Kick-off memo: folding crop-spraying quadcopter

Our customer hires spraying equipment to fruit and vegetable growers by the day. It wants a battery-powered, four-rotor spraying drone. Hirers land it hard, put it away wet and seldom read the instructions. Plan on 1,200 a year. This is a middle-priced product: cost matters, but a unit that comes back broken costs the customer more.

What it must do:
- Carry 16 litres (16 kg) of spray and empty the tank in 6 minutes or less.
- Fly for 10 minutes on one charge, taking off full.
- Take off from farm tracks: no more than 2.1 m wide with the propellers turning.
- Travel in a pickup box 850 x 850 mm and 700 mm high. One person folds it without tools.
- Weigh no more than 26 kg with batteries and an empty tank, so that two people can lift it.
- Survive a landing with a full tank at twice its weight, all on one side.
- Stand safely on a 15 degree slope, full or empty.
- Hold its heading within 5 degrees in hover, so that spray rows stay parallel.
- Work in air up to 40 °C, in dust and its own spray, and be rinsed after every hire.

What it must fit:
- The customer's mixing trailer fills through a spout 60 mm across.
- Growers buy their own spray tips, colour-coded to ISO 10625. These must change without tools.

The customer's depots have hand tools only. A broken propeller or a bent leg must be replaced there within 30 minutes.

We have an assembly hall, a machine shop and a test field. Our regular suppliers cover forgings, extrusions, plastics, sheet metal, gears, castings, rubber, springs, textiles, tube, electronics, heat treatment and coatings.

---

**What the full tank asks of the rotors**

I budget 20.2 kg with batteries and an empty tank. The metal parts and leads may take that to about 23 kg, an estimate until one is weighed, so I size for 39 kg at take-off. That is 383 N, or 96 N per rotor.

Hover power falls as disc area grows, so I want large propellers within 2.1 m. Four of 880 mm, with 110 mm between discs, take 1,870 mm and give 2.43 m². Six rotors would fail more gently, but in the same width they shrink to 615 mm and 1.78 m². They would need about 17% more power, so I take four, which cannot fly on three. One dead motor then drops up to 39 kg, so the flight controller must be set to hold the machine below 8 m and 5 m/s, inside a boundary without which the motors don't start. When one motor fails, it must stop the other three within half a second. At full thrust they give 570 N, which in that time adds 14 m/s to an empty machine of 20.2 kg. At the worst angle, about 45° upward, it travels 5 m under thrust and then 15 m/s × 2.0 s = 30 m through the air. The boundary therefore lies 40 m from people, and the pilot too must walk back that far after each filling. Hirers won't read that, so a lock that prevents a start with the pilot nearer has to be worked out. Where a road or a house is nearer, a strip stays unsprayed; the customer must be asked whether growers can take that. The half second must be tested over empty ground.

The rotors stand 700 mm from the centre, 990 mm from their neighbours. Width is 990 + 880 = 1,870 mm.

Ideal hover power is 383^1.5 / √(2 × 1.2 × 2.43) = 3.1 kW. At 60% overall efficiency the batteries give 5.2 kW, or 870 Wh in ten minutes. Two 22.2 V, 22 Ah packs in series hold 977 Wh. The load also falls as the tank empties.

**Motor torque**

At 96 N and about 2,840 rpm, a rotor of 70% efficiency takes 1.1 kW, which is 3.7 N m. I allow 190 N per rotor for gusts and steering, twice the hover thrust. At 4,000 rpm that needs 7.4 N m. A direct-drive outrunner with a 96 x 16 mm stator gives 4 N m continuously and 7.5 N m at 80 A. It has little to spare at either point, nor in speed: 100 rpm per volt on 44.4 V is 4,440 rpm without load. Full thrust must be tested, and the windings' heat in a full hover at 40 °C. A moulded fan under the bell's roof draws air through the windings. No gearbox means nothing to oil. The shaft runs in two 6001 bearings; the lower one takes the thrust, and 190 N is far below its rating.

The blades are glass-filled nylon on 8 mm hardened posts. At 4,000 rpm I estimate a pull of 2.6 kN per blade. Shared between two faces of the post, that is 26 MPa of shear. The nylon governs: the blade's neck sees about 40 MPa, in hover half of that. Its fatigue and creep, damp and at 40 °C, have yet to be worked out and tested. Blades can fold back on impact.

**Folding four arms into a square**

Arms that plug off would get lost, and their power contacts would be opened in the spray. So they fold, level, 335 mm from the centre.

Folding them toward each other in pairs fails: the folds on one side are 474 mm apart, while each outer arm is 431 mm long to its lamp. Instead all four turn 134° clockwise, and each lies along its own side of the body. With the blades turned inward along the arms, the package is about 720 mm square and 616 mm high.

Each joint has a 6 mm pin beside the tube and a screwed collar, M52 x 3, that draws two butt faces together and takes up wear. An over-centre latch is faster but needs adjusting as it wears. The price is eight turns per collar.

Peak thrust puts 190 N × 335 mm = 64 N m on the butt face. Hand torque of 10 N m gives only about 1 kN of preload, and holding the whole face shut would take several times that. Part of the face therefore unloads, and collar and pin carry the rest. This is the joint I trust least, and its stiffness must be tested first. A collar that works loose, or that a hirer forgets, could let an arm fold in flight. Before release each needs a catch against turning back and a switch that keeps the motors off until it is tight, which adds parts and a lead at every hinge. Until then safe locking is missed. Both have to be worked out: the catch must hold at any angle, since a worn collar comes tight further round, and the switch must notice a collar one turn short, which is only 3 mm of travel.

The arms are 40 x 1.2 mm tube in 6061. At the body clamp the moment is 190 N × 566 mm = 108 N m, which gives 78 MPa against 275. The rivet holes near the hinge see about 3 × 58 = 175 MPa at their edges. Carbon tube of the same section would save about 0.4 kg in all, but aluminium shows its damage as a dent or a bend. Hirers' machines need that.

**Body, tank and batteries**

Two 2 mm aluminium plates, 50 mm apart, hold the arm roots in split clamps. A dowel through plates, clamp and tube sets each arm's roll. A moulded ASA shell and canopy keep spray off the electronics.

The tank hangs between the legs, with the packs on top, under the body. Heavy things stay near the middle, and the packs slide out forwards once three straps, a knob and one plug are undone. The tank is rotation-moulded polyethylene, 3 mm thick. A blow mould would cost more than 1,200 tanks a year justify. The floor falls at least 18° to a sump, and taking out the strainer there drains it. The filler sits behind the body. Its basket is 78 mm wide at the top and 70 mm at the bottom, so the 60 mm spout enters.

Each of two pumps feeds one side through its own flow meter. Four 110-02 tips at 0.8 L/min give 3.2 L/min. They hang 240 mm below the arm axes, under the motors, on rubber mounts that give when knocked.

**Landing on one side**

Twice the weight on two feet is 383 N each. The legs lean out 19°, so where a leg leaves its socket the moment is 383 N × 148 mm = 57 N m. In 20 x 1.5 mm tube that is about 150 MPa, against roughly 500 for 7075. At the saddle bolt's hole 39 N m gives 103 MPa, and about three times that at the hole's edge. The skids, 18 x 1.5 mm in 6061, see about 200 MPa against 275. I want them to bend first: a skid slides out once two screws and a foot are off.

**What gets a die and what gets a saw**

Four arms make 4,800 pods and 9,600 clamp halves a year, enough for die-casting. Hinge halves are cast, then turned where they mate. Tubes are sawn and drilled in jigs, plates laser-cut, collars turned. Canopy, shell, blades and tees are injection moulded. Motors' windings, magnets, controllers, pumps, nozzles, radars and packs are bought.

**Leads, hoses and the compass**

Hover draws up to 117 A and the motors' peak is 320 A. The battery connector takes 200 A, and 400 A for 30 s. It is the only isolator. Motor feeds have no fuses, so none can blow in flight. They run inside the arms in twisted pairs, through the hinge bore, with loose turns in the inner tube for the fold. Hoses run in clips underneath.

A mast would lift the compass away from these currents, and hirers would break it. I put it at the body's tail and make the currents cancel: plus and minus run together, and each pack has both leads at one corner. That makes the packs a special order. I estimate 1.4 µT of stray field in hover with a full tank. Against a weak earth field of 20 µT that is 4°. Badly laid leads could double it, and full throttle exceeds 5° for seconds. Doubled, it is 8° and misses the brief in hover, so before release clips must be added that hold the battery leads to one path. Where they sit has to be worked out: the leads bend nearly all the way from the board to the packs, and the packs' own leads must still come free when the packs are changed. The model still lacks these clips, and the catch and switch at each arm's collar.

**Building and mending it**

Arms, propellers, side frames and tank are built on the bench. The arms go into the lower clamps, then the upper clamps and plate close over them. Leg sockets, electronics, side frames, tank, canopy and propellers follow. The power board lifts out through a 104 mm hatch with the arms in place. A propeller comes off with four screws.

**Against the brief**

- 16 litres: to be measured; I estimate about 18 to the brim.
- Empty in 6 minutes: met with the 110-02 tips, by their rating, 16 / 3.2 = 5 minutes. Smaller tips miss it: 110-015 at 0.6 L/min take 6.7 minutes. Whether the limit covers them is a question for the customer.
- 10 minutes' flight: to be tested; calculated at 89% of the charge.
- 2.1 m wide: met, 1.87 m.
- Pickup box: met, about 720 x 720 x 616 mm. Nothing but friction holds the folded blades, so the user must turn them in.
- Folding without tools: met. Safe locking is missed: nothing yet guards against a loose or forgotten collar.
- 26 kg: to be weighed; 20.2 kg budgeted and 23 kg at the heavier estimate.
- Landing: to be tested. The tubes hold, but castings, nylon tees and tank inserts share the path.
- 15° slope: met. The feet bear 227 mm fore and aft of the middle. With the centre of mass at 450 mm, empty, and 25 mm off the middle, it tips at about 24°; a full tank brings the centre of mass lower.
- Heading: missed while the battery leads can lie badly, at up to 8° in hover. With the leads held I estimate 4°, which is then to be tested.
- 40 °C, dust and rinsing: to be tested.
- 60 mm spout: met, the basket is 70 mm at its narrowest.
- ISO tips: the bayonet caps need no tools, but ISO 10625 fixes colours, not shapes. The makes that growers buy must be tried in them.
- 30-minute repairs: to be timed.
- Cost: not costed.

design.py (build123d, millimetres) builds the pieces and their assembly, and ends with product, the parts list, where each made piece names the folder of its shop programs. Its other words: bodies: what moves as one, the first standing still; joins: how the copies of a body hold; joints: a tree, each at 0 in the pose drawn; stops: copies that meet at the end of a range; couples: gears, screws, belts and cables; followers: pushed along until they touch; cables: drawn only; order: each copy with the way it comes from, and how far; show: about six seconds of the product at work; limbs: a latch, tab or flap that bends as part of its piece; carries: the load of its use; yearly: how many are made in a year; spec: the ratings, loads, sizes and flows of such a product; drives: what moves each axis; tools: tool points with their payload; balances: it walks, flies, swims or balances. Part 1 of 4:

FILE: design.py
"""Four-rotor folding crop sprayer with a 16 litre tank. The nose points to -y."""
import functools
import math

from build123d import *


# ---- Airframe
ARM_Z = 516                      # arm axes above the floor
ARM_ANGLES = (225, 315, 45, 135)  # front left, front right, rear right, rear left
ROTOR_R, HINGE_R, ROOT_R = 700, 335, 78
TUBE_D, TUBE_WALL = 40, 1.2
DRAFT, STOCK = 1.5, 0.5          # on castings: degrees, and what is left for machining
INSIDE_R = 1.2                   # where the walls of the moulded covers meet

# ---- Body; heights from the arm axes
BODY_HALF = [(56, -172, 10), (88, -125, 20), (142, -71, 8), (135, 0, 100), (142, 71, 8), (88, 125, 20), (56, 168, 12)]  # x, y, corner radius, at the skirt's edge
ARM_FACE_R = 150.6
SKIRT_Z, SKIRT_LEAN, CANOPY_WALL, WING_Z = 25, 9, 2, 42
DOME = [(-190, 52, 30), (-155, 70, 46), (-120, 90, 60), (-85, 103, 70), (-50, 104, 76), (-15, 100, 79),
        (20, 95, 80), (55, 89, 78), (90, 81, 73), (125, 71, 63), (160, 58, 45), (195, 42, 30)]  # y, half width at the shoulder, crown
SHELL_INSET, SHELL_WALL, RIM_Z = 3.2, 2.5, 30
CLAMP_HALF, CLAMP_LENGTH, CLAMP_WALL, SPLIT = 25, 56, 3, 0.4
CLAMP_BOLTS = [(8, 26), (8, -26), (42, 26), (42, -26)]  # from the tube's end
CLAMP_PIN_X, CLAMP_PIN_D, CLAMP_PIN_LENGTH = 25, 6, 55  # a dowel through plates, clamp and tube takes the shear and sets the arm's roll
PLATE = 2
FLOOR_Z = -CLAMP_HALF - PLATE - SHELL_WALL
DECK_Z = CLAMP_HALF + PLATE
CANOPY_SCREWS = [(49, -145), (-49, -145), (124, -44), (-124, -44), (49, 141), (-49, 141)]
SPACERS = CANOPY_SCREWS + [(124, 44), (-124, 44)]
POST_HEIGHT, SEAL_HEIGHT = 10, 3
BOOT_HOLE = 45
LEAD_HOLES = [(108, -22), (-108, -22)]  # battery leads and sensor cables through the floor
LEAD_HOLE_D = 28
HOSE_TEE_SCREWS, TEE_HANG = [(-120, 18), (120, 18)], 16
BOARD_SIZE, BOARD_THICK, BOARD_LIFT = 100, 3.6, 12
BOARD_SCREWS = [(x, y) for x in (-23, 23) for y in (-45, 45)]
NOSE_Y = BODY_HALF[0][1] + SHELL_INSET
CAMERA_Z, CAMERA_DEPTH, LAMP_X = 15, 17, 33.5
CAMERA_SCREWS = [(17.5, -6), (-17.5, -6)]

# ---- Folding joint; x from the pin
PIN_Y, PIN_D, FOLD = -27, 6, 134
SLEEVE_X, SLEEVE_D, SOCKET_D, WAY_D = -67, 45, 40.1, 34
INNER_TUBE_END, BUTT_X, OUTER_TUBE_START, SOCKET_END = -15, 30, 32, 70
LUG_R, LUG_HALF, SLOT_HALF, KNUCKLE_HALF, SLOT_END = 7, 26, 12.2, 11, -12.5
DRUM_R = 11.5  # the leads bend round the knuckle as the arm folds
COLLAR_X, COLLAR_D, COLLAR_END, COLLAR_TURNS = 9, 59, 77, 8
THREAD_D, THREAD_PITCH, THREAD_X, RELIEF_X, RELIEF_D = 52, 3, (12.5, 28), 8, 48  # on the inner hinge, under the collar
SHOULDER_X, SHOULDER_D, TAIL_D, ORING_X = 58, 48.4, 44, 74  # the collar pulls on the outer hinge's cone
RIVET_X, RIVET_PAD = (-57, -26), 23.5
DOWEL_X = 36.5
TUBE_LEAD, TUBE_LEAD_ANGLE, TUBE_LEAD_ROUNDS = 1.5, 15, (0.2, 2)  # ISO 3601-2 lead-in on the outer tube; radii at its tip and its crest
REST_Y, REST_HALF, REST_LUG = 31, 20, 5.5

# ---- Pod; x from the rotor axis
POD_START, POD_END, POD_HALF, POD_TOP, POD_WALL = -172, 45, 25, 40, 2
MOTOR_D, MOTOR_SEAT = 110, 33
TUBE_END = 32
FIN_X = (-30, -10, 10, 30)
POD_BOLTS = [(x, y) for x in (-163, -39, FIN_X[2]) for y in (-26.5, 26.5)]  # the front pair stands on a fin, over the tube
MOTOR_SCREWS = [(x, y) for x in (-20, 20) for y in (-33, 33)]
COVER_SCREWS = (-166, -63)
WIRE_X, PIN_SCREW_X, LAMP_HOLE_X, LAMP_HOLE_D = -151, -110, 36, 5
MOUNT_X, MOUNT_Z, MOUNT_SCREWS = -5, -30, (-24, 24)
PIP_AT, PIP_D, PIP_Z = (42, -8), 5, -26.7  # under the nose; it clicks into the next arm's rest when folded
ROD_D, ROD_WALL, ROD_TOP, ROD_END, HOSE_ENTRY, CAP_Z = 16, 1, -58, -184, -116, -218
HOSE_SLOT = (28, 7)  # the hose runs on inside the rod, which stays dry

# ---- Motor, 9616 outrunner
STATOR_D, STATOR_BORE, STATOR_Z, STACK, SLOTS, MAGNETS, RING_D = 96, 40, 43, 16, 36, 42, 106
SHAFT_D, BEARING_D, BEARING_W = 12, 28, 8  # 6001 ball bearings
BELL_Z, BELL_ROOF, BELL_TOP, BOSS_TOP = 42, 66, 68, 72
VENTS, VENT_HEIGHT, VENT_CUT_D, VENT_REACH = 10, 4, 32, 49  # outlets in the bell's rim, each the bite of a disc cutter
FAN_D, FAN_EYE, VANES, VANE_HEIGHT, VANE, FAN_RIM = RING_D - 2, 62, 20, 3.2, 1.4, 1.2
GATE_FLAT = 0.8  # on the fan's rim; it keeps the gate's vestige off the bell, and a second one keeps the balance
UPPER_BEARING_Z = STATOR_Z + STACK - BEARING_W

# ---- Propeller, 880 across
HUB_FOOT, ROOT_THICK, ROOT_RADIUS, HUB_PLATE, BLADE_BOLT, PILOT_D = 6, 12, 14, 3, 40, 18
POST_D, BLADE_BUSH_D, BLADE_WASHER, BLADE_WASHER_D = 8, 14, 1, 20  # the bushed root turns on a post, between two PTFE washers
DISC_SPRING, POST_WASHER = 0.7, 1  # heights as fitted
HUB_HEIGHT = HUB_FOOT + ROOT_THICK + 2 * BLADE_WASHER
HUB_SCREWS = [(x, y) for x in (-8, 8) for y in (-14, 14)]
BLADE_Z = BOSS_TOP + HUB_FOOT + BLADE_WASHER + ROOT_THICK / 2
# The blade cones up, so that its pull relieves the thrust's moment. At 4000 rpm it pulls 2.6 kN; the neck sees 40 MPa, in hover half of that.
BLADE = [  # x from the bolt; leading edge y, z; trailing edge y, z; thickness; how much of the neck's blunt section is left
    (14, 14, 0, -14, 0, 11.4, 1), (30, 15.7, 1, -17, -2.5, 9.2, 0.6), (50, 21, 3.5, -26, -8.5, 6.2, 0.15), (75, 25, 5, -32, -12.5, 5.5),
    (105, 27, 6, -32, -12, 5), (140, 28, 6.5, -29, -9.5, 4.5), (180, 27, 7, -25, -6.5, 4), (220, 25, 8, -22, -3, 3.6),
    (260, 23, 9, -18, 0.5, 3.2), (300, 20, 10, -15, 4, 2.9), (340, 17, 10.5, -12, 6.5, 2.6), (372, 14, 11, -10, 8.5, 2.3),
    (390, 11, 11.5, -8, 9.8, 2), (400, 5, 11.6, -5, 10.8, 1.6)]

# ---- Landing gear; along the leg from its top
LEG_X, LEG_Y, LEG_RAKE, LEG_D, SKID_D, GEAR_WALL = 117.5, 70, 19, 20, 18, 1.5
FOOT_D, FOOT_LENGTH, FOOT_END, SKID_LENGTH = 28, 58, 5, 486
STAND, STAND_D, STAND_HOLE = SHELL_WALL + 0.2, 9, 11.6  # a leg socket's stands pass the shell's floor and bear on the lower plate
LEG_TOP_Z = ARM_Z - DECK_Z - STAND
LEG_REACH = (LEG_TOP_Z - FOOT_D / 2) / math.cos(math.radians(LEG_RAKE))
LEG_START, SOCKET_LENGTH, SOCKET_BOLT, SADDLE_AT, BRACE_AT = 10, 44, 30, 190, 368
FLANGE, FLANGE_BOSS, SOCKET_RIB, RIB_DEPTH = 3.5, 10, 5, 37  # of the leg socket
TEE_WALL, TEE_RUN, TEE_BRANCH, TEE_STOP, TEE_BOLT, TEE_PAD = 3, 32, 36, 13, 25, 14
SADDLE_PAD = 14

# ---- Tank and battery
TANK_TOP, TANK_WAIST, TANK_BOTTOM, TANK_WALL, TANK_EDGE = 348, 292, 150, 3, 7
TANK_FRONT, TANK_REAR, TAIL_Y = -185, 294, 90
SUMP_HALF, FLOOR_SLOPE = 40, 18  # the floor falls to the outlet from every side
INSERT_FLANGE = 3
TANK_SIDE = LEG_X + (LEG_TOP_Z - TANK_WAIST) * math.tan(math.radians(LEG_RAKE)) - (SADDLE_PAD + INSERT_FLANGE) / math.cos(math.radians(LEG_RAKE))
FILLER_Y, NECK_D, NECK_HEIGHT, NECK_PITCH, FILLER_D = 222, 100, 24, 8, 82  # buttress thread S100 x 8, clear of the body's tail
OUTLET_Y, OUTLET_NECK_D, OUTLET_NECK, OUTLET_PITCH, OUTLET_D = 45, 60, 17, 6, 44  # buttress thread S60 x 6
RADAR_Z, RADAR_RECESS, RADAR_EAR = 294, 5, 39
TRAY, TRAY_Z = 2, TANK_TOP + INSERT_FLANGE  # the pump plate's sheet, stiff enough to be tumbled
TAPE, PACK_END = 2, 32  # foam tape keeps the packs' end caps off the metal
PACK_W, PACK_L, PACK_H, PACK_Y, PACK_PLAY = 172, 200, 52, -37, 0.5
KNOB_R, FENCE_X, FENCE_HEIGHT = 9, (44, 92), 16  # the packs stand between the knob and two fences
TRAY_SCREWS = [(0, PACK_Y - PACK_L / 2 - KNOB_R + PACK_PLAY), (0, 74), (105, PACK_Y), (-105, PACK_Y)]
STRAP_Y, STRAP_W, STRAP_T, SIDE_PAD = (-117, 43), 25, 2, 8

# ---- Pump set, under the rear slope of the tank's floor; y runs up the slope from the sump
PUMP_PLATE_SCREWS = [(-70, 58), (70, 58), (0, 150)]
PUMP_PLATE, PUMP_X, PUMP_Y = 2, 40, 105
PUMP_FEET = [(x, y) for x in (-32, 32) for y in (-30, 20)]
METER_X, METER_Y, METER_FEET = 102, 27, [(-10, 0), (10, 0)]
TAB_Y, TERRAIN_Y, TERRAIN_FEET = 162, 36, [(-15, 0), (15, 0)]  # the radar's tab is bent level at TAB_Y

PITCH = {3: 0.5, 4: 0.7, 5: 0.8, 6: 1}
UP, DOWN = (0, 0, 1), (0, 0, -1)
BASE = (Align.CENTER, Align.CENTER, Align.MIN)
CUT, COMMON = Mode.SUBTRACT, Mode.INTERSECT


# ---------------------------------------------------------------- features that many pieces use
def tan(degrees):
    return math.tan(math.radians(degrees))


def turn(point, degrees):
    """A point of the plan, turned about the origin."""
    v = Vector(*point[:2]).rotate(Axis.Z, degrees)
    return v.X, v.Y


def level(z):
    return Plane.XY.offset(z)


def outline(corners, plane=Plane.XY):
    """A sketch through corners (u, v) or (u, v, radius)."""
    with BuildSketch(plane) as sketch:
        Polygon(*[c[:2] for c in corners], align=None)
        for u, v, radius in (c for c in corners if len(c) > 2):
            fillet(sketch.vertices().sort_by_distance((u, v, 0))[0], radius)
    return sketch.sketch


def mirrored(half):
    """The right half of an outline, completed across x = 0."""
    return half + [(-c[0], *c[1:]) for c in reversed(half) if c[0]]


def pad(u0, u1, v0, v1, radius=0, plane=Plane.XY):
    return outline([(u, v, radius) if radius else (u, v) for u, v in ((u0, v0), (u1, v0), (u1, v1), (u0, v1))], plane)


def set_in(edge, inset):
    """The corners (u, v, radius) of an anticlockwise outline, with every side moved in."""
    corners = []
    for before, (x, y, radius), after in zip(edge[-1:] + edge, edge, edge[1:] + edge):
        u, v = (Vector(x, y) - Vector(*before[:2])).normalized(), (Vector(*after[:2]) - Vector(x, y)).normalized()
        corner = Vector(x, y) + Vector(-u.Y - v.Y, u.X + v.X) * inset / (1 + u.dot(v))
        corners.append((corner.X, corner.Y, radius))
    return corners


def body_plan(inset, z):
    """The body's outline, set in from the canopy's edge."""
    return outline(set_in(mirrored(BODY_HALF), inset), level(z))


def body_prism(inset, z0, z1, lean, mode=Mode.ADD):
    """The body's outline from z0, where it is set in by inset, to z1; its sides lean in by lean degrees."""
    loft([body_plan(inset, z0), body_plan(inset + abs(z1 - z0) * tan(lean), z1)], ruled=True, mode=mode)


def rod(start, end, d, end_d=None, mode=Mode.ADD):
    """A round boss or, cut, a hole; with end_d it tapers."""
    way = Vector(end) - Vector(start)
    with Locations(Plane(start, z_dir=way)):
        if end_d:
            Cone(d / 2, end_d / 2, way.length, align=BASE, mode=mode)
        else:
            Cylinder(d / 2, way.length, align=BASE, mode=mode)


def turned(profile, axis=Axis.Z, mode=Mode.ADD):
    """Revolves a profile of (radius, position) about the z or the x axis."""
    plane = Plane.XZ if axis == Axis.Z else Plane.YX
    revolve(outline(profile, plane), axis, mode=mode)


def hole(at, along, d, depth, **how):
    """A drilled hole. how: tap=True (d is the thread), ream=True, sink=the countersink's diameter."""
    return dict(at=tuple(at), along=tuple(along), d=d, depth=depth, **how)


def drill(holes):
    for h in holes:
        r, depth = h["d"] / 2, h["depth"]
        wall = [(h["sink"] / 2, 0), (r, h["sink"] / 2 - r)] if "sink" in h else [(r, 0)]
        wall.append((r, depth))
        if h.get("tap"):
            r, depth = r - PITCH[h["d"]] / 2, depth + 3 * PITCH[h["d"]]
            wall += [(r, h["depth"]), (r, depth)]
        tool = Solid.revolve(outline([(0, 0), *wall, (0, depth + r / tan(59))], Plane.XZ).face(), 360, Axis.Z)
        add(Plane(h["at"], z_dir=h["along"]) * tool, mode=CUT)


def tube(d, wall, length, holes=()):
    with BuildPart() as piece:
        with BuildSketch():
            Circle(d / 2)
            Circle(d / 2 - wall, mode=CUT)
        extrude(amount=length)
        drill(holes)
    return piece.part


def ring(bore, d, height):
    return tube(d, (d - bore) / 2, height)


def bend(y, span, thick, angle):
    """Bends a sheet that lies on z = 0 up (or down) along y, at a radius of its thickness; gives the plane in which it goes on."""
    centre = 2 * thick if angle > 0 else -thick
    revolve(pad(*span, 0, thick, 0, Plane.XZ.offset(-y)), Axis((0, y, centre), (angle, 0, 0)), abs(angle))
    return Plane(Pos(0, y, centre) * Rot(angle, 0, 0) * Pos(0, 0, -centre))


def lathe_piece(profile, holes=()):
    with BuildPart() as piece:
        turned(profile)
        drill(holes)
    return piece.part


# ---------------------------------------------------------------- body
SHELL_LEAN = 1
NOSE = Plane((0, NOSE_Y + (RIM_Z - CAMERA_Z) * tan(SHELL_LEAN), CAMERA_Z), x_dir=(1, 0, 0), z_dir=(0, -1, -tan(SHELL_LEAN)))  # the shell's front face
POST_TOP = DECK_Z + POST_HEIGHT
CLAMP_PLACES = [turn((ROOT_R + x, y), a) for a in ARM_ANGLES for x, y in CLAMP_BOLTS]
PIN_PLACES = [turn((ROOT_R + CLAMP_PIN_X, 0), a) for a in ARM_ANGLES]


DOME_STEPS = [188, 153, 136, 124, 111, 98, 82, 54, 27, 0]  # distance of a section's points from the crown, along the surface


def dome_section(y, half, crown, wall):
    """Across the canopy: crown, shoulder, flank and wing; wall sets it in for the inside."""
    wing = min(WING_Z, crown - 4)
    rise = crown - wing
    right = [(half + 73 + max(0, 80 - half), wing), (half + 38, wing), (half + 21, wing + 0.02 * rise), (half + 11, wing + 0.2 * rise), (half + 3, wing + 0.52 * rise),
             (half - 5, crown - 0.2 * rise), (0.79 * half, crown - 0.07 * rise), (0.52 * half, crown - 0.07 * rise), (0.26 * half, crown - 0.035 * rise), (0, crown)]
    points = [Vector(x, y, z) for x, z in mirrored(right)]
    ways = [(a - b).normalized() for a, b in zip(points[:1] + points, points[1:] + points[-1:])]
    points = [p + Vector(w.Z, 0, -w.X) * wall for p, w in zip(points, ways)]
    top = Edge.make_spline(points, parameters=[-s for s in DOME_STEPS] + DOME_STEPS[-2::-1])
    return Face(Wire([top, *Wire.make_polygon([points[-1], (points[-1].X, y, -20), (points[0].X, y, -20), points[0]], close=False).edges()]))


def skirted_dome(wall):
    low = -4 - wall
    loft([dome_section(*row, 1.08 * wall) for row in DOME])
    body_prism(wall - (SKIRT_Z - low) * tan(SKIRT_LEAN), low, 95, SKIRT_LEAN, COMMON)


@functools.cache
def canopy_form(wall=0):
    """The canopy as a solid; wall sets its skin in."""
    with BuildPart() as form:
        skirted_dome(wall)
        fillet(form.faces().sort_by(Axis.Z)[-1].edges(), 4 - wall)
    return form.part


SKIRT_LINE = [(-200, -2), (-168, 2), (-140, 15, 40), (-122, SKIRT_Z, 20), (200, SKIRT_Z)]  # y, z: the skirt drops at the nose
NOTCH_HALF, WELL_FLOOR, LEDGE_Z = 51, 1.5, RIM_Z + 0.7 * SEAL_HEIGHT
SCREW_WELL = [(0, 0), (1.7, 0), (1.7, WELL_FLOOR), (3.2, WELL_FLOOR), (3.8, 30), (0, 30)]


def make_canopy():
    with BuildPart() as ledge:  # all round, on the seal
        extrude(pad(-200, 200, -200, 200, 0, level(LEDGE_Z)), amount=60)
        body_prism(SHELL_INSET + SHELL_WALL - 0.2, LEDGE_Z, 95, 4, CUT)
    with BuildPart() as room:
        skirted_dome(CANOPY_WALL)
        add(ledge.part, mode=CUT)
        fillet(room.faces().sort_by(Axis.Z)[-1].edges(), INSIDE_R)
        for x, y in CANOPY_SCREWS:
            rod((x, y, POST_TOP), (x, y, 70), 10, 12, CUT)
    with BuildPart() as canopy:
        add(canopy_form())
        add(room.part, mode=CUT)
        split(bisect_by=Plane.YZ, keep=Keep.BOTTOM)
        for x, y in CANOPY_SCREWS[1::2]:
            add(Pos(x, y, POST_TOP) * lathe_piece(SCREW_WELL), mode=CUT)
        # the camera's notch has square corners
        loft([pad(wider - NOTCH_HALF, NOTCH_HALF, -200, NOSE_Y + 0.2 - wider, 1, level(z)) for wider, z in ((0.6, -10), (-0.8, 70))], ruled=True, mode=CUT)
        extrude(outline(SKIRT_LINE + [(200, -20), (-200, -20)], Plane.YZ), amount=200, both=True, mode=CUT)
        mirror(about=Plane.YZ)
    return canopy.part


SEAL_INSETS = (SHELL_INSET + 0.1, SHELL_INSET + 4.5)


def make_canopy_seal():
    """Closed-cell foam on the shell's rim, under the canopy's ledge."""
    with BuildPart() as seal:
        extrude(body_plan(SEAL_INSETS[0], 0), amount=SEAL_HEIGHT)
        extrude(body_plan(SEAL_INSETS[1], 0), amount=SEAL_HEIGHT, mode=CUT)
    return seal.part


CAMERA_WIRE_D = 8
NOSE_HOLES = [hole(NOSE.from_local_coords(place), -NOSE.z_dir, d, 6) for place, d in [((0, 0), CAMERA_WIRE_D)] + [(place, 3.4) for place in CAMERA_SCREWS]]


@functools.cache
def body_shell_moulding():
    with BuildPart() as room:
        body_prism(SHELL_INSET + SHELL_WALL, RIM_Z, FLOOR_Z + SHELL_WALL, SHELL_LEAN)
        fillet(room.faces().sort_by(Axis.Z)[0].edges(), 1.5)
    with BuildPart() as shell:
        body_prism(SHELL_INSET, RIM_Z, FLOOR_Z, SHELL_LEAN)
        fillet(shell.faces().sort_by(Axis.Z)[0].edges(), 1.5 + SHELL_WALL)
        add(room.part, mode=CUT)
        for angle in ARM_ANGLES:
            rod((*turn((ARM_FACE_R - 12, 0), angle), 0), (*turn((ARM_FACE_R, 0), angle), 0), BOOT_HOLE, mode=CUT)
        floor_holes(FLOOR_Z, SHELL_WALL, 0.3, (CLAMP_PLACES, STAND_HOLE), (PIN_PLACES, CLAMP_PIN_D - 1))  # a punch reaches each dowel
    return shell.part


def make_body_shell():
    with BuildPart() as shell:
        add(body_shell_moulding())
        drill(NOSE_HOLES)
    return shell.part


def floor_holes(z, depth, wider, *own):
    """The holes that the lower plate and the shell's floor share, and their own as (places, diameter)."""
    for places, d in ((SPACERS + BOARD_SCREWS + HOSE_TEE_SCREWS, 3.4 + wider), (LEAD_HOLES, LEAD_HOLE_D + wider), *own):
        with Locations(*[(x, y, z) for x, y in places]):
            Cylinder(d / 2, depth, align=BASE, mode=CUT)


LOWER_PLATE_INSET, UPPER_PLATE_INSET = 9, 8.5
HATCH, NOSE_HATCH, NOSE_HATCH_Y = (BOARD_SIZE + 4, BOARD_SIZE + 4, 5), (64, 40, 10), -130
FLOOR_WINDOW, FLOOR_WINDOW_Y, BOARD_WINDOW = (72, 74, 12), 106, (116, 68, 14)
PLATE_PIN_HOLES = [hole((x, y, PLATE), DOWN, CLAMP_PIN_D, PLATE + 1, ream=True) for x, y in PIN_PLACES]


def lower_plate_blank():
    with BuildPart() as plate:
        extrude(body_plan(LOWER_PLATE_INSET, 0), amount=PLATE)
        with BuildSketch():
            RectangleRounded(*BOARD_WINDOW)
            with Locations((0, -FLOOR_WINDOW_Y), (0, FLOOR_WINDOW_Y)):
                RectangleRounded(*FLOOR_WINDOW)
        extrude(amount=PLATE, mode=CUT)
        floor_holes(0, PLATE, 0, (CLAMP_PLACES, 4.5))
    return plate.part


def make_lower_plate():
    with BuildPart() as plate:
        add(lower_plate_blank())
        drill(PLATE_PIN_HOLES)
    return plate.part


def upper_plate_blank():
    """The power board lifts out through the hatch; a key reaches the camera's and the hose tees' screws. The arms stay on."""
    with BuildPart() as plate:
        with BuildSketch():
            add(body_plan(UPPER_PLATE_INSET, 0))
            RectangleRounded(*HATCH, mode=CUT)
            with Locations((0, NOSE_HATCH_Y)):
                RectangleRounded(*NOSE_HATCH, mode=CUT)
            for places, d in ((CLAMP_PLACES + HOSE_TEE_SCREWS, 4.5), (SPACERS, 3.4)):
                with Locations(*places):
                    Circle(d / 2, mode=CUT)
        extrude(amount=PLATE)
    return plate.part


def make_upper_plate():
    with BuildPart() as plate:
        add(upper_plate_blank())
        drill(PLATE_PIN_HOLES)
    return plate.part


SPACER_PROFILE = [(0, 0), (2.7, 0), (3, 0.3), (3, 2 * CLAMP_HALF - 0.3), (2.7, 2 * CLAMP_HALF), (0, 2 * CLAMP_HALF)]
SPACER_HOLES = [hole((0, 0, 0), UP, 3, 8, tap=True), hole((0, 0, 2 * CLAMP_HALF), DOWN, 3, 8, tap=True)]


def make_spacer():
    return lathe_piece(SPACER_PROFILE, SPACER_HOLES)


CLAMP_HOLES = [hole((CLAMP_PIN_X, 0, CLAMP_HALF), DOWN, CLAMP_PIN_D, 8, ream=True)]


@functools.cache
def arm_clamp_casting():
    with BuildPart() as clamp:
        rod((0, 0, 0), (CLAMP_LENGTH, 0, 0), TUBE_D + 2 * CLAMP_WALL)
        extrude(pad(0, CLAMP_LENGTH, -TUBE_D, TUBE_D, 0, level(SPLIT)), amount=CLAMP_HALF, taper=DRAFT, mode=COMMON)
        for x, y in CLAMP_BOLTS:
            rod((x, y, SPLIT), (x, y, CLAMP_HALF), 10.4, 10.4 - 2 * (CLAMP_HALF - SPLIT) * tan(DRAFT))
        rod((CLAMP_PIN_X, 0, TUBE_D / 2), (CLAMP_PIN_X, 0, CLAMP_HALF), 13.3, 13)
        for x, y in CLAMP_BOLTS[::2]:
            extrude(pad(x - 2, x + 2, -y, y, 0, level(SPLIT)), amount=CLAMP_HALF - SPLIT, taper=DRAFT)
        rod((-1, 0, 0), (CLAMP_LENGTH + 1, 0, 0), TUBE_D, mode=CUT)
        for x, y in CLAMP_BOLTS:
            rod((x, y, 0), (x, y, CLAMP_HALF), 4.5 + 2 * CLAMP_HALF * tan(1.2), 4.5, CUT)
        rod((CLAMP_PIN_X, 0, TUBE_D / 2 - 1), (CLAMP_PIN_X, 0, CLAMP_HALF), CLAMP_PIN_D - 0.7, CLAMP_PIN_D - 1, CUT)
    return clamp.part


def make_arm_clamp():
    """One half of the saddle that holds an arm between the plates; the bolts draw the split shut."""
    with BuildPart() as clamp:
        add(arm_clamp_casting())
        drill(CLAMP_HOLES)
    return clamp.part


BOOT_AT, BOOT_GROOVE = ARM_FACE_R - SHELL_INSET - RIM_Z * tan(SHELL_LEAN), (-2.9, 0.4)


def make_root_boot():
    """Rubber sleeve round the tube; its groove takes the shell's wall."""
    bore, groove = TUBE_D / 2 - 1, BOOT_HOLE / 2 + 0.4
    inside, outside = BOOT_GROOVE
    return lathe_piece([(bore, -4.5), (groove - 0.2, -4.5), (groove + 0.8, inside), (groove, inside), (groove, outside), (groove + 1.6, outside),
                        (groove + 1.6, 7, 1.5), (groove - 1.4, 9), (bore, 9)])


CAMERA_WALL, HEAD_LAMP_D, CAMERA_D, CAMERA_FOOT, CHIN = 2, 18, 15, -16, -42


def camera_halves(wall):
    """The outline's right half at the back and at the front; the first two corners are the chin's."""
    half, top, foot, tongue = NOTCH_HALF - 1 - wall, 24.5 - wall, CAMERA_FOOT + wall, CHIN + wall
    back = [(29 - wall, tongue, 2), (29 - wall, foot), (half, foot, 9 - wall), (half, top, 10 - wall), (26 - wall, top), (23 - wall, top + 2)]
    front = [(28 - wall, tongue + 1, 2), (28 - wall, foot + 1), (half - 2, foot + 1, 9 - wall), (half - 2, top - 8, 10 - wall), (25 - wall, top - 8),
             (22 - wall, top - 6)]
    return back, front


def camera_loft(back, front, wall):
    loft([outline(mirrored(back)), outline(mirrored(front), level(CAMERA_DEPTH - wall))], ruled=True)


def chin_step(wall, run):
    """Sets the chin back from the face; the step slants by run."""
    root, face = CAMERA_FOOT + wall - 1, CAMERA_DEPTH - wall
    extrude(outline([(root + run, face), (root, 6 - wall, INSIDE_R + wall), (-50, 4.5 - wall), (-50, face)], Plane.YZ), amount=35, both=True, mode=CUT)


def camera_form(wall):
    """x across, y up, z forward from the shell's face."""
    with BuildPart() as form:
        camera_loft(*camera_halves(wall), wall)
        chin_step(wall, 2)
    return form.part


def camera_room():
    """The hollows behind the face and the chin, their corners rounded."""
    halves = camera_halves(CAMERA_WALL)
    with BuildPart() as chin:
        camera_loft(*[[tip, (tip[0], CAMERA_FOOT + CAMERA_WALL + 1.2)] for tip, *_ in halves], CAMERA_WALL)
        chin_step(CAMERA_WALL, 2.4)
        floor = chin.faces().filter_by(lambda face: face.normal_at().Z > 0.9)[0]
        fillet(floor.edges().sort_by(Axis.Y)[:-1], INSIDE_R)
    with BuildPart() as room:
        camera_loft(*[half[2:] for half in halves], CAMERA_WALL)
        fillet(room.faces().sort_by(Axis.Z)[-1].edges(), INSIDE_R)
        add(chin.part)
    return room.part


def make_camera_housing():
    with BuildPart() as housing:
        add(camera_form(0))
        add(camera_room(), mode=CUT)
        extrude(pad(-8, 8, CHIN - 7, CHIN + 1.5, 1.4), amount=CAMERA_WALL + 0.5, taper=2)  # a thumb tab under the chin
        for x, y in CAMERA_SCREWS:
            rod((x, y, 0), (x, y, CAMERA_DEPTH - 1), 5.6, 6.2)
            rod((x, y, 0), (x, y, 9), 2.4, 2.2, CUT)
        extrude(pad(-11.5, 11.5, -12, 12, 5, level(CAMERA_DEPTH)), amount=-0.8, taper=30, mode=CUT)
        for x, d in ((-LAMP_X, HEAD_LAMP_D), (0, CAMERA_D), (LAMP_X, HEAD_LAMP_D)):
            rod((x, 0, CAMERA_DEPTH - 3), (x, 0, CAMERA_DEPTH), d, mode=CUT)
    return housing.part


# ---------------------------------------------------------------- arm
SIDE_WAYS = [(0, 1, 0), (0, 0, 1), (0, -1, 0)]
RIVET_HOLES = [hole(Vector(x, 0, 0) + Vector(way) * RIVET_PAD, -Vector(way), 3.1, 7) for x in RIVET_X for way in SIDE_WAYS]
DOWEL_HOLES = [hole((DOWEL_X, 0, side * SHOULDER_D / 2), (0, 0, -side), 3, 7, ream=True) for side in (-1, 1)]
INNER_TUBE = HINGE_R + INNER_TUBE_END - ROOT_R
OUTER_TUBE = ROTOR_R + TUBE_END - HINGE_R - OUTER_TUBE_START
ALONG = Plane.YZ.location  # a tube's z along the arm, its y up
WIRE_HOLE_D = 18


def wall_hole(at, side, d, tube_d=TUBE_D, **how):
    """A hole through one wall of a tube, at that length from its start; side is (x, y) from the axis."""
    return hole((side[0] * tube_d / 2, side[1] * tube_d / 2, at), (-side[0], -side[1], 0), d, 4 + d / 4, **how)


def cross_hole(at, side, d, tube_d, **how):
    return hole((side[0] * tube_d / 2, side[1] * tube_d / 2, at), (-side[0], -side[1], 0), d, tube_d + 1, **how)


INNER_TUBE_HOLES = [cross_hole(CLAMP_PIN_X, (0, 1), CLAMP_PIN_D, TUBE_D, ream=True)] + [
    wall_hole(HINGE_R + x - ROOT_R, way[1:], 3.1) for x in RIVET_X for way in SIDE_WAYS]
OUTER_TUBE_HOLES = [wall_hole(DOWEL_X - OUTER_TUBE_START, (0, side), 3.2) for side in (-1, 1)] + [
    wall_hole(OUTER_TUBE - TUBE_END + WIRE_X, (0, 1), WIRE_HOLE_D), wall_hole(OUTER_TUBE - TUBE_END + PIN_SCREW_X, (0, -1), 4.2)]


def make_inner_tube():
    return tube(TUBE_D, TUBE_WALL, INNER_TUBE, INNER_TUBE_HOLES)


def make_outer_tube():
    """Both ends have a lead-in: the collar's O-ring goes on over one, and the other enters the hinge."""
    r, (tip, crest) = TUBE_D / 2, TUBE_LEAD_ROUNDS
    end = [(r - TUBE_WALL, 0), (r - TUBE_LEAD * tan(TUBE_LEAD_ANGLE), 0, tip), (r, TUBE_LEAD, crest)]
    profile = end + [(x, OUTER_TUBE - z, *radius) for x, z, *radius in reversed(end)]
    return lathe_piece(profile, OUTER_TUBE_HOLES)


SLOT_Y, SLOT_CORNER, FLANGE_R, SPIGOT_BORE = -12, 4.5, 26.5, 42
WEB_Y = PIN_Y + 3  # where the web behind the lugs ends
# In both halves the jig for the pin's hole locates on the tube's socket and the butt face.
INNER_HINGE_HOLES = RIVET_HOLES + [hole((0, PIN_Y, LUG_HALF), DOWN, PIN_D, 2 * LUG_HALF + 1, ream=True), hole((0, REST_Y, REST_HALF), DOWN, 4.5, 2 * REST_HALF + 1)]


LUG = [(-18, -6, 3), (-18, WEB_Y, 1.5), (-10, WEB_Y, 1), (-8, PIN_Y - 8, 6), (7, PIN_Y - 8, 7), (7, -6, 2)]
LUG_POCKETS = [(-15.5, -6.5, SLOT_HALF + 3), (-4, 4.5, SLOT_HALF + 3)]  # from x, to x, floor


def knuckle_room(stock):
    """What the side core leaves of the slot, before it is milled."""
    half = SLOT_HALF - stock
    with BuildPart() as room:
        for start, floor in ((SLOT_END + stock, SLOT_Y - stock), (-30, WEB_Y - stock)):
            inner = half - (floor + 40) * tan(DRAFT)
            loft([pad(start, BUTT_X + 12, -half, half, SLOT_CORNER, Plane.XZ.offset(40)),
                  pad(start + half - inner, BUTT_X + 12, -inner, inner, SLOT_CORNER, Plane.XZ.offset(-floor))], ruled=True)
    return room.part


@functools.cache
def inner_hinge_casting():
    stock = STOCK
    with BuildPart() as lugs:
        for side in (-1, 1):
            loft([outline(LUG), outline(set_in(LUG, LUG_HALF * tan(1)), level(side * LUG_HALF))], ruled=True)
        for side in (-1, 1):  # pockets leave the lugs as ribs
            for x0, x1, floor in LUG_POCKETS:
                top, draft = (x0, x1, WEB_Y + 3, -9), (LUG_HALF - floor) * tan(2)
                loft([pad(*top, 2, level(side * LUG_HALF)), pad(x0 + draft, x1 - draft, top[2] + draft, top[3] - draft, 1.5, level(side * floor))],
                     ruled=True, mode=CUT)
    with BuildPart() as casting:
        turned([(0, SLEEVE_X), (SLEEVE_D / 2 + 0.5, SLEEVE_X), (SLEEVE_D / 2 + 0.5, SLEEVE_X + 3), (SLEEVE_D / 2, SLEEVE_X + 3.5), (SLEEVE_D / 2, -4), (FLANGE_R, 4),
                (FLANGE_R, BUTT_X + stock), (0, BUTT_X + stock)], Axis.X)
        add(lugs.part)
        extrude(outline(mirrored([(3.2, 10), (3.2, REST_Y - 7), (REST_LUG, REST_Y - 4.5), (REST_LUG, REST_Y + 5, 3)])), amount=REST_HALF, both=True, taper=1)
        for x in RIVET_X:
            rod((x, 0, 18), (x, 0, RIVET_PAD), 9, 8)
            extrude(outline([(x - 5, -RIVET_PAD), (x + 5, -RIVET_PAD), (x + 5, RIVET_PAD), (x - 5, RIVET_PAD)], level(-3)), amount=6)
        rod((sum(RIVET_X) / 2, 0, 17), (sum(RIVET_X) / 2, 0, 24.5), 17, 15)
        add(knuckle_room(stock), mode=CUT)
        for side in (-1, 1):
            rod((0, PIN_Y, 0), (0, PIN_Y, side * LUG_HALF), PIN_D - 2, PIN_D - 0.6, CUT)
            rod((0, REST_Y, 0), (0, REST_Y, side * REST_HALF), 3.3, 4.2, CUT)
        turned([(0, SLEEVE_X), (SOCKET_D / 2 - 0.3, SLEEVE_X), (SOCKET_D / 2 - 1.1, INNER_TUBE_END - stock), (WAY_D / 2 + 0.2, INNER_TUBE_END - stock),
                (WAY_D / 2, INNER_TUBE_END + 3), (SLEEVE_D / 2 - 3.6, INNER_TUBE_END + 6), (SLEEVE_D / 2 - 3.4, -4), (SPIGOT_BORE / 2 - 0.5, 4),
                (SPIGOT_BORE / 2, BUTT_X + stock), (0, BUTT_X + stock)], Axis.X, CUT)
    return casting.part


INNER_SOCKET = [(SOCKET_D / 2 + 0.6, SLEEVE_X), (SOCKET_D / 2, SLEEVE_X + 0.6), (SOCKET_D / 2, INNER_TUBE_END)]
SPIGOT = [(RELIEF_D / 2, BUTT_X), (THREAD_D / 2, THREAD_X[1]), (THREAD_D / 2, THREAD_X[0]), (RELIEF_D / 2, THREAD_X[0]), (RELIEF_D / 2, RELIEF_X)]


def make_inner_hinge():
    with BuildPart() as hinge:
        add(inner_hinge_casting())
        turned([(0, SLEEVE_X), *INNER_SOCKET, (0, INNER_TUBE_END)], Axis.X, CUT)
        turned([(0, BUTT_X), *SPIGOT, (30, RELIEF_X), (30, BUTT_X + 1), (0, BUTT_X + 1)], Axis.X, CUT)
        extrude(pad(SLOT_END, BUTT_X + 12, -SLOT_HALF, SLOT_HALF, SLOT_CORNER, Plane.XZ.offset(-SLOT_Y)), amount=30, mode=CUT)
        extrude(pad(-30, BUTT_X + 12, -SLOT_HALF, SLOT_HALF, SLOT_CORNER, Plane.XZ.offset(-WEB_Y)), amount=20, mode=CUT)
        drill(INNER_HINGE_HOLES)
    return hinge.part


BUSH_D, TONGUE_Y, WAIST_X = 8, -14.5, (42, 53)
OUTER_HINGE_HOLES = DOWEL_HOLES + [hole((0, PIN_Y, KNUCKLE_HALF), DOWN, BUSH_D, 2 * KNUCKLE_HALF + 1, ream=True)]
CONE_END = SHOULDER_X + (SHOULDER_D - TAIL_D) / 2
TONGUE_FOOT = (TONGUE_Y + 0.3, KNUCKLE_HALF + 0.1)  # y and half height of what the cutter leaves of the butt face, inside the slot


def knuckle_plan(inset, z):
    """A drum toward the leads; the far side stays within the lugs."""
    drum, back = DRUM_R - inset, LUG_R - inset
    return outline([(back - 0.6, PIN_Y + drum, 1), (-drum, PIN_Y + drum, drum - 0.1), (-drum, PIN_Y - back - 1, back), (back - 0.6, PIN_Y - back - 1, back - 1)], level(z))


@functools.cache
def outer_hinge_casting():
    r, stock, butt, tongue = SHOULDER_D / 2, STOCK, BUTT_X - STOCK, KNUCKLE_HALF - 0.2
    with BuildPart() as casting:
        rod((0, 0, 0), (BUTT_X, 0, 0), SHOULDER_D - 0.6)
        extrude(outline([(0, -30), (BUTT_X, -30), (BUTT_X, TONGUE_Y), (0, PIN_Y + DRUM_R - 0.1)], level(-tongue)), amount=2 * tongue, mode=COMMON)
        turned([(r, butt), (r, WAIST_X[0] - 2), (SLEEVE_D / 2, WAIST_X[0]), (SLEEVE_D / 2, WAIST_X[1] - 2), (r + stock, WAIST_X[1]),
                (r + stock, SHOULDER_X), (TAIL_D / 2 + stock, CONE_END + stock), (TAIL_D / 2 + stock, SOCKET_END + stock),
                (SOCKET_D / 2 - 0.3, SOCKET_END + stock), (SOCKET_D / 2 - 1, OUTER_TUBE_START + stock), (WAY_D / 2 - 0.5, OUTER_TUBE_START + stock),
                (WAY_D / 2 - 0.6, butt)], Axis.X)
        for side in (-1, 1):
            loft([knuckle_plan(0, 0), knuckle_plan(KNUCKLE_HALF * tan(1), side * KNUCKLE_HALF)], ruled=True)
        for side in (-1, 1):
            rod((0, PIN_Y, 0), (0, PIN_Y, side * KNUCKLE_HALF), BUSH_D - 1.4, BUSH_D - 0.6, CUT)
    return casting.part


OUTER_SOCKET = [(SOCKET_D / 2 + 0.5, SOCKET_END), (SOCKET_D / 2, SOCKET_END - 0.5), (SOCKET_D / 2, OUTER_TUBE_START)]
SHOULDER = [(TAIL_D / 2, SOCKET_END), (TAIL_D / 2, CONE_END), (SHOULDER_D / 2, SHOULDER_X), (SHOULDER_D / 2, WAIST_X[1] - 2)]


def make_outer_hinge():
    y, half = TONGUE_FOOT
    with BuildPart() as hinge:
        add(outer_hinge_casting())
        turned([(0, SOCKET_END + 1), (0, OUTER_TUBE_START), *OUTER_SOCKET[::-1], *SHOULDER, (26, SHOULDER[-1][1]), (26, SOCKET_END + 1)], Axis.X, CUT)
        extrude(outline([(-30, -half), (y, -half), (y, half), (-30, half), (-30, 30), (30, 30), (30, -30), (-30, -30)], Plane.YZ.offset(BUTT_X)),
                amount=2 * STOCK, dir=(-1, 0, 0), mode=CUT)
        drill(OUTER_HINGE_HOLES)
    return hinge.part


COLLAR_LENGTH, COLLAR_THREAD = COLLAR_END - COLLAR_X, (2.5, BUTT_X - COLLAR_X)
COLLAR_MINOR, COLLAR_HOLLOW, COLLAR_NECK, LIP_D = 48.8, 54, TAIL_D + 0.8, TUBE_D + 0.5
COLLAR_SEAT, COLLAR_LIP = SHOULDER_X - COLLAR_X, SOCKET_END + 1 - COLLAR_X
ORING_CORD, ORING_GROOVE = 2, (43.4, ORING_X - COLLAR_X - 1.3, ORING_X - COLLAR_X + 1.3)  # diameter and flanks; the O-ring is squeezed 15% on the tube
COLLAR_OUTSIDE = [(COLLAR_D / 2 - 0.5, 0), (COLLAR_D / 2, 0.5), (COLLAR_D / 2, 42), (COLLAR_D / 2 - 5, COLLAR_LENGTH - 1), (COLLAR_D / 2 - 6, COLLAR_LENGTH)]
COLLAR_MOUTH = [(THREAD_D / 2 + 0.8, 0), (THREAD_D / 2, COLLAR_THREAD[0])]
COLLAR_CONE = [(COLLAR_MINOR / 2, COLLAR_SEAT - (COLLAR_MINOR - SHOULDER_D) / 2), (COLLAR_NECK / 2, COLLAR_SEAT + (SHOULDER_D - COLLAR_NECK) / 2),
               (COLLAR_NECK / 2, COLLAR_LIP), (LIP_D / 2, COLLAR_LIP)]
HOLLOW_END = COLLAR_SEAT - 5


def make_lock_collar():
    """A union nut: M52 x 3 on the inner hinge, its cone on the outer one's shoulder. It draws the butt faces together; its mouth stays free."""
    groove, near, far = ORING_GROOVE
    inside = [*COLLAR_MOUTH, (THREAD_D / 2, COLLAR_THREAD[1]), (COLLAR_HOLLOW / 2, COLLAR_THREAD[1]), (COLLAR_HOLLOW / 2, HOLLOW_END), (COLLAR_MINOR / 2, HOLLOW_END),
              *COLLAR_CONE, (LIP_D / 2, near), (groove / 2, near), (groove / 2, far), (LIP_D / 2, far), (LIP_D / 2, COLLAR_LENGTH)]
    return lathe_piece(COLLAR_OUTSIDE + inside[::-1])


FINGER_TOP, FINGER, FINGER_ROOT, REST_ROOT = PIP_Z + REST_HALF - 0.3, 2.7, 11, 3.5
BEAD, HOLD_ANGLE, LEAD_ANGLE, LEAD_DROP, REST_SHOULDER = 3.3, 55, 25, 2.5, 5.5  # the lead-in starts under the finger's top and lifts a drooping arm
REST_UNDERSIDE = [(-6, -REST_ROOT), (4.5, -REST_ROOT), (FINGER_ROOT - 1.2, FINGER_TOP - FINGER), (36, FINGER_TOP - FINGER), (43, FINGER_TOP - LEAD_DROP - 1.3),
                  (54, FINGER_TOP - LEAD_DROP - 1.3)]
REST_SIDE = REST_UNDERSIDE + [(54, FINGER_TOP), (FINGER_ROOT, FINGER_TOP), (5.2, 0), (-6, 0)]
REST_PLAN = [(-8, -5.5, 1), (8, -5.5, 1), (8, 8), (7, 36, 8), (13.5, 44.5, 1.5), (6, 51.5, 1.5), (-7, 38, 5), (-8, 8)]


def pip_seat():
    """Where the folded arm's pip stands over the next arm's rest; x runs the way it leaves, y up."""
    reach = Vector(*turn((ROTOR_R - HINGE_R + PIP_AT[0], PIP_AT[1] - PIN_Y), 90 - FOLD))
    leaves = Vector(-reach.Y, reach.X).normalized()
    return Plane(reach + (-PIN_Y - HINGE_R, HINGE_R - REST_Y, FINGER_TOP), x_dir=leaves, z_dir=leaves.cross(Vector(UP)))


def bead_pocket():
    """It cores the bead out from below, to the finger's thickness."""
    seat = pip_seat()
    with BuildPart() as pocket:
        extrude(pad(3.4, 13, -3.9, 3.9, 1, Plane(seat.origin + (0, 0, -5), seat.x_dir, UP)), amount=6, taper=4)
        extrude(outline([(2, -5), (2, BEAD - FINGER), (5.5, BEAD - FINGER), (17.5, -5)], seat), amount=5, both=True, mode=COMMON)
    return pocket.part


def make_arm_rest():
    """A spring finger under the lug. The folded neighbour's pip rides up the lead-in (20 N) and stops at the shoulder; 45 N free it. y runs out from its screw."""
    r, side = PIP_D / 2, REST_LUG - REST_HALF * tan(1) + 0.15
    crest = r + BEAD / tan(HOLD_ANGLE)
    lead_in = [(crest + 0.8, BEAD), (crest + 0.8 + (BEAD + LEAD_DROP + 0.3) / tan(LEAD_ANGLE), -LEAD_DROP - 0.3)]
    shoulder = [(-r - 3, -1), (-r - 2.6, REST_SHOULDER), (-r - 0.19, REST_SHOULDER), (-r + 0.07, -1)]
    with BuildPart() as rest:
        extrude(outline(REST_SIDE, Plane.YZ), amount=15, both=True)
        extrude(outline([(r, -1), (r, 0), (crest, BEAD), (lead_in[1][0], BEAD), (lead_in[1][0], -1)], pip_seat()), amount=6, both=True)
        extrude(outline([*lead_in, (30, -LEAD_DROP - 0.3), (30, BEAD + 1), (crest + 0.8, BEAD + 1)], pip_seat()), amount=20, both=True, mode=CUT)
        extrude(outline(shoulder, pip_seat()), amount=5, both=True)
        for x0, x1 in ((side, 9), (-9, -side)):  # cheeks round the lug keep it from turning
            extrude(pad(x0, x1, -4.2, 3), amount=3, taper=1)
        extrude(outline(REST_PLAN, level(-11)), amount=15, taper=1, mode=COMMON)
        rod((0, 0, -4), (0, 0, 0), 4.5, mode=CUT)
        add(bead_pocket(), mode=CUT)
    return rest.part


# ---------------------------------------------------------------- pod
RIDGE = TUBE_D / 2 + POD_WALL
POD_BASE_HOLES = [hole((x, y, SPLIT), UP, 4, 9, tap=True) for x, y in POD_BOLTS] + [hole((x, 0, POD_TOP), DOWN, 3, 8, tap=True) for x in COVER_SCREWS]
SPINE_HALF, BAY_TOP, POD_BAYS = 9, 24, [(-140, -48), (-30, 0)]  # the pod bears on the tube only at its bolts
INLET_SLOT, INLETS, INLET_D = (6.5, 27, 49), [(x, y) for x in (-20, 20) for y in (-42, 42)], 8  # cooling air through the motor's dish


def pod_trough(floor, wider=0, mode=Mode.ADD):
    half = POD_HALF - POD_WALL + wider
    extrude(pad(POD_START + POD_WALL - wider, POD_END - POD_WALL - 1 + wider, -half, half, 3, level(POD_TOP)), amount=floor - POD_TOP, taper=DRAFT, mode=mode)

@functools.cache
def pod_base_casting():
    r, floor = MOTOR_D / 2, MOTOR_SEAT - 3
    with BuildPart() as bays:
        for x0, x1 in POD_BAYS:
            for y0, y1 in ((SPINE_HALF, 30), (-30, -SPINE_HALF)):
                extrude(pad(x0, x1, y0, y1, 3, level(BAY_TOP)), amount=-BAY_TOP, taper=3)
        pod_trough(0, mode=COMMON)
    with BuildPart() as room:
        pod_trough(10)
        turned([(0, MOTOR_SEAT), (r - 3, MOTOR_SEAT, 1), (r - 2.5, POD_TOP), (0, POD_TOP)])
        rod((POD_START, 0, 0), (POD_END, 0, 0), 2 * RIDGE, mode=CUT)
        for x in COVER_SCREWS:
            rod((x, 0, 20), (x, 0, POD_TOP), 7.2, 6.2, CUT)
        extrude(pad(POD_START, COVER_SCREWS[0], -2.9, 2.9, 0, level(POD_TOP)), amount=-20, taper=-DRAFT, mode=CUT)
    with BuildPart() as base:
        extrude(pad(POD_START, POD_END + 0.3, -POD_HALF, POD_HALF, 4, level(POD_TOP)), amount=SPLIT - POD_TOP, taper=1)
        turned([(0, floor), (r - 0.4, floor, 2.5), (r, POD_TOP), (0, POD_TOP)])
        for x in FIN_X:
            reach = math.sqrt((r - 4) ** 2 - x * x)
            loft([pad(x - 1.7, x + 1.7, -reach, reach, 0, level(floor + 0.5)), pad(x - 1, x + 1, -26, 26, 0, level(SPLIT))], ruled=True)
        for x, y in POD_BOLTS:
            rod((x, y, SPLIT), (x, y, floor + 1 if x > -r else POD_TOP), 8, 9.4)
        add([room.part, bays.part], mode=CUT)
        rod((POD_START - 1, 0, 0), (POD_END + 1, 0, 0), TUBE_D, mode=CUT)
        rod((WIRE_X, 0, 15), (WIRE_X, 0, 25), WIRE_HOLE_D, WIRE_HOLE_D + 0.6, CUT)
        rod((LAMP_HOLE_X, 0, 15), (LAMP_HOLE_X, 0, 25), LAMP_HOLE_D, LAMP_HOLE_D + 0.6, CUT)
        for x, y in MOTOR_SCREWS:
            rod((x, y, floor), (x, y, MOTOR_SEAT), 4.5, 4.8, CUT)
        half, near, far = INLET_SLOT
        for y0, y1 in ((near, far), (-far, -near)):
            extrude(pad(-half, half, y0, y1, 4, level(MOTOR_SEAT)), amount=floor - MOTOR_SEAT, taper=3, mode=CUT)
        for x, y in INLETS:
            rod((x, y, floor), (x, y, MOTOR_SEAT), INLET_D, INLET_D + 0.3, CUT)
    return base.part


def make_pod_base():
    with BuildPart() as base:
        add(pod_base_casting())
        drill(POD_BASE_HOLES)
    return base.part


EAR, PIN_BOSS = 9, 25.5
HEAD_ROOM = 8  # a rib gives way to the screw's head
POD_CLAMP_HOLES = [hole((MOUNT_X + x, 0, MOUNT_Z), UP, 4, 12, tap=True) for x in MOUNT_SCREWS] + [hole((PIN_SCREW_X, 0, -PIN_BOSS), UP, 4, 7.5, tap=True)]


@functools.cache
def pod_clamp_casting():
    with BuildPart() as clamp:
        rod((POD_START + 0.7, 0, 0), (POD_END - 0.1, 0, 0), SLEEVE_D)
        for x, width in [(x, 3) for x in FIN_X] + [(POD_BOLTS[0][0] + 8, 6)]:
            turned([(20, x - width / 2 - 0.5), (26, x - width / 2 + 0.5), (26, x + width / 2 - 0.5), (20, x + width / 2 + 0.5)], Axis.X)
        split(bisect_by=level(-SPLIT), keep=Keep.BOTTOM)
        for x, y in POD_BOLTS[1::2]:
            with BuildSketch(level(-SPLIT)):
                with Locations((x, 0)):
                    SlotCenterToCenter(2 * y, 9.4, rotation=90)
            extrude(amount=SPLIT - EAR, taper=3)
        for x in MOUNT_SCREWS:
            rod((MOUNT_X + x, 0, -19), (MOUNT_X + x, 0, MOUNT_Z), 10, 9)
        extrude(pad(MOUNT_X + MOUNT_SCREWS[0], MOUNT_X + MOUNT_SCREWS[1], -2.2, 2.2, 0, level(-20)), amount=MOUNT_Z + 20, taper=3)
        for x in FIN_X[1:3]:
            extrude(pad(x - 2.2, x + 2.2, -14, 14, 0, level(-16)), amount=MOUNT_Z + 16, taper=3)
        rod((PIN_SCREW_X, 0, -19), (PIN_SCREW_X, 0, -PIN_BOSS), 10, 9)
        rod((*PIP_AT, PIP_Z), (*PIP_AT, -17), PIP_D, PIP_D + 0.6)
        lead = PIP_AT[1] - PIP_D / 2  # the side that meets the rest first is chamfered
        extrude(outline([(lead - 1, PIP_Z), (lead + 1.5, PIP_Z), (lead - 1, PIP_Z + 2)], Plane.YZ.offset(PIP_AT[0])), amount=PIP_D, both=True, mode=CUT)
        rod((POD_START - 1, 0, 0), (POD_END + 1, 0, 0), TUBE_D, mode=CUT)
        for x, y in POD_BOLTS:
            rod((x, y, 0), (x, y, -EAR), 4.9, 4.5, CUT)
            rod((x, y, -EAR), (x, y, MOUNT_Z), HEAD_ROOM, HEAD_ROOM + 0.8, CUT)
    return clamp.part


def make_pod_clamp():
    with BuildPart() as clamp:
        add(pod_clamp_casting())
        drill(POD_CLAMP_HOLES)
    return clamp.part


COVER_WALL, COVER_LOW, COVER_HUMP, HUMP_X, COVER_BOSS = 1.8, 4, 10.5, (-160, -122), 2
FIN_PITCH, FIN_HEIGHT, FIN_THICK, FIN_END = 4, 3.5, 1.7, -68
ESC_X, ESC_SIZE, ESC_TOP = -101, (66, 40, 15), POD_TOP + COVER_LOW - COVER_WALL
ESC_SCREWS = [(x, y) for x in (-114, -76) for y in (-14, 14)]


def cover_form(wall):
    half = POD_HALF - wall
    with BuildPart() as form:
        extrude(pad(POD_START + wall, -30, -half, half, 4 - wall), amount=COVER_LOW - wall, taper=14)
        extrude(pad(HUMP_X[0] + wall, HUMP_X[1] - wall, 1.5 - half, half - 1.5, 5 - wall), amount=COVER_HUMP - wall, taper=14)
        rod((0, 0, 0), (0, 0, COVER_HUMP), MOTOR_D + 2 + 2 * wall, MOTOR_D + 3 + 2 * wall, CUT)
    return form.part


def make_esc_cover():
    """The speed controller's heat sink: its power stage is screwed to the underside on heat paste, and the fins stand in the downwash."""
    with BuildPart() as fins:
        for n in range(-4, 5):
            extrude(pad(HUMP_X[1] - 2.5, FIN_END, n * FIN_PITCH - FIN_THICK / 2, n * FIN_PITCH + FIN_THICK / 2, 0, level(COVER_LOW)), amount=FIN_HEIGHT, taper=3)
        for x, y in ESC_SCREWS:
            rod((x, y, COVER_LOW), (x, y, COVER_HUMP), 7.4, 8, CUT)
    with BuildPart() as cover:
        add([cover_form(0), fins.part])
        add(cover_form(COVER_WALL), mode=CUT)
        for x in COVER_SCREWS:
            rod((x, 0, 0), (x, 0, COVER_LOW - 1), 8.4, 9)
            rod((x, 0, COVER_BOSS), (x, 0, COVER_HUMP), 6, 6.6, CUT)
            rod((x, 0, 0), (x, 0, COVER_BOSS), 3.4, mode=CUT)
        for x, y in ESC_SCREWS:
            rod((x, y, 0), (x, y, COVER_LOW), 3.4, mode=CUT)
    return cover.part


LENS_D, LENS_LENGTH, LENS_SPIGOT, LAMP_BOARD_D, LAMP_BOARD_Z, LAMP_LEAD_Y = 44, 21, 5, 34, 3, 6


def make_lamp_lens():
    """Navigation lamp at the arm's tip; its spigot lies between pod and clamp, bedded in sealant."""
    r, board = LENS_D / 2, LAMP_BOARD_D / 2
    with BuildPart() as lens:
        turned([(board + 0.5, -LENS_SPIGOT), (TUBE_D / 2 - 0.1, -LENS_SPIGOT), (TUBE_D / 2 - 0.05, 0), (r - 1.5, 0), (r - 3, LENS_LENGTH - 1.5, 3),
                (0, LENS_LENGTH - 1.5),
                (0, LENS_LENGTH - 3.7), (board - 1.2, LENS_LENGTH - 3.7, 1.5), (board - 0.8, LAMP_BOARD_Z + 1.6), (board + 0.1, LAMP_BOARD_Z + 1.6)])
        flute = outline([(9, LENS_LENGTH - 2), (9.3, LENS_LENGTH), (r - 1, LENS_LENGTH, 3), (r, 0), (r - 2.5, 0), (r - 3.6, LENS_LENGTH - 2.5)], Plane.XZ)
        wedge = extrude(pad(0, LENS_D, -1.1, 1.1), amount=LENS_LENGTH, taper=1, mode=Mode.PRIVATE)
        with PolarLocations(0, 10):
            add(extrude(flute, amount=2, both=True, mode=Mode.PRIVATE) & wedge)
        turned([(8.2, LENS_LENGTH - 2), (8.5, LENS_LENGTH - 0.3), (9.7, LENS_LENGTH - 0.3), (10, LENS_LENGTH - 2)])
    return lens.part


MOUNT_FLANGE, MOUNT_SLEEVE_D = 5, 6


def make_nozzle_mount():
    """Soft, so that a knock bends it and not the rod."""
    top = ROD_TOP - MOUNT_Z
    with BuildPart() as mount:
        extrude(pad(-31, 31, -18, 18, 9), amount=-MOUNT_FLANGE, taper=2)
        turned([(0, -1), (18, -1), (17, -20, 3), (11.5, top - 3, 3), (10.5, -68), (0, -68)])
        turned([(0, 0), (13, 0), (12, -18, 3), (6, top + 4), (0, top + 4)], mode=CUT)
        rod((0, 0, top), (0, 0, -68), ROD_D - 0.8, mode=CUT)
        for x in MOUNT_SCREWS:
            rod((x, 0, 0), (x, 0, -MOUNT_FLANGE), MOUNT_SLEEVE_D, mode=CUT)
    return mount.part


def make_drop_rod():
    with BuildPart() as piece:
        add(tube(ROD_D, ROD_WALL, ROD_TOP - ROD_END))
        with BuildSketch(Plane.YZ):
            with Locations((0, HOSE_ENTRY - ROD_END)):
                SlotOverall(*HOSE_SLOT, rotation=90)
        extrude(amount=-ROD_D, mode=CUT)
    return piece.part


# ---------------------------------------------------------------- motor
CARRIER_FLANGE, CARRIER_R, BEARING_STEP, SEAT_R = 5, 44, 12.25, (BEARING_D - 0.01) / 2  # M7 seats
CARRIER_OUTSIDE = [(CARRIER_R - 0.5, MOTOR_SEAT), (CARRIER_R, MOTOR_SEAT + 0.5), (CARRIER_R, MOTOR_SEAT + CARRIER_FLANGE), (23, MOTOR_SEAT + CARRIER_FLANGE),
                   (23, STATOR_Z),
                   (STATOR_BORE / 2 - 0.03, STATOR_Z), (STATOR_BORE / 2 - 0.03, STATOR_Z + STACK - 1), (STATOR_BORE / 2 - 0.5, STATOR_Z + STACK)]
CARRIER_INSIDE = [(SEAT_R + 0.4, STATOR_Z + STACK), (SEAT_R, STATOR_Z + STACK - 0.4), (SEAT_R, UPPER_BEARING_Z), (BEARING_STEP, UPPER_BEARING_Z),
                  (BEARING_STEP, MOTOR_SEAT + BEARING_W), (SEAT_R, MOTOR_SEAT + BEARING_W), (SEAT_R, MOTOR_SEAT + 0.4), (SEAT_R + 0.4, MOTOR_SEAT)]
PHASE_X, PHASE_Y, AIRWAY_D = -32, 12, 16
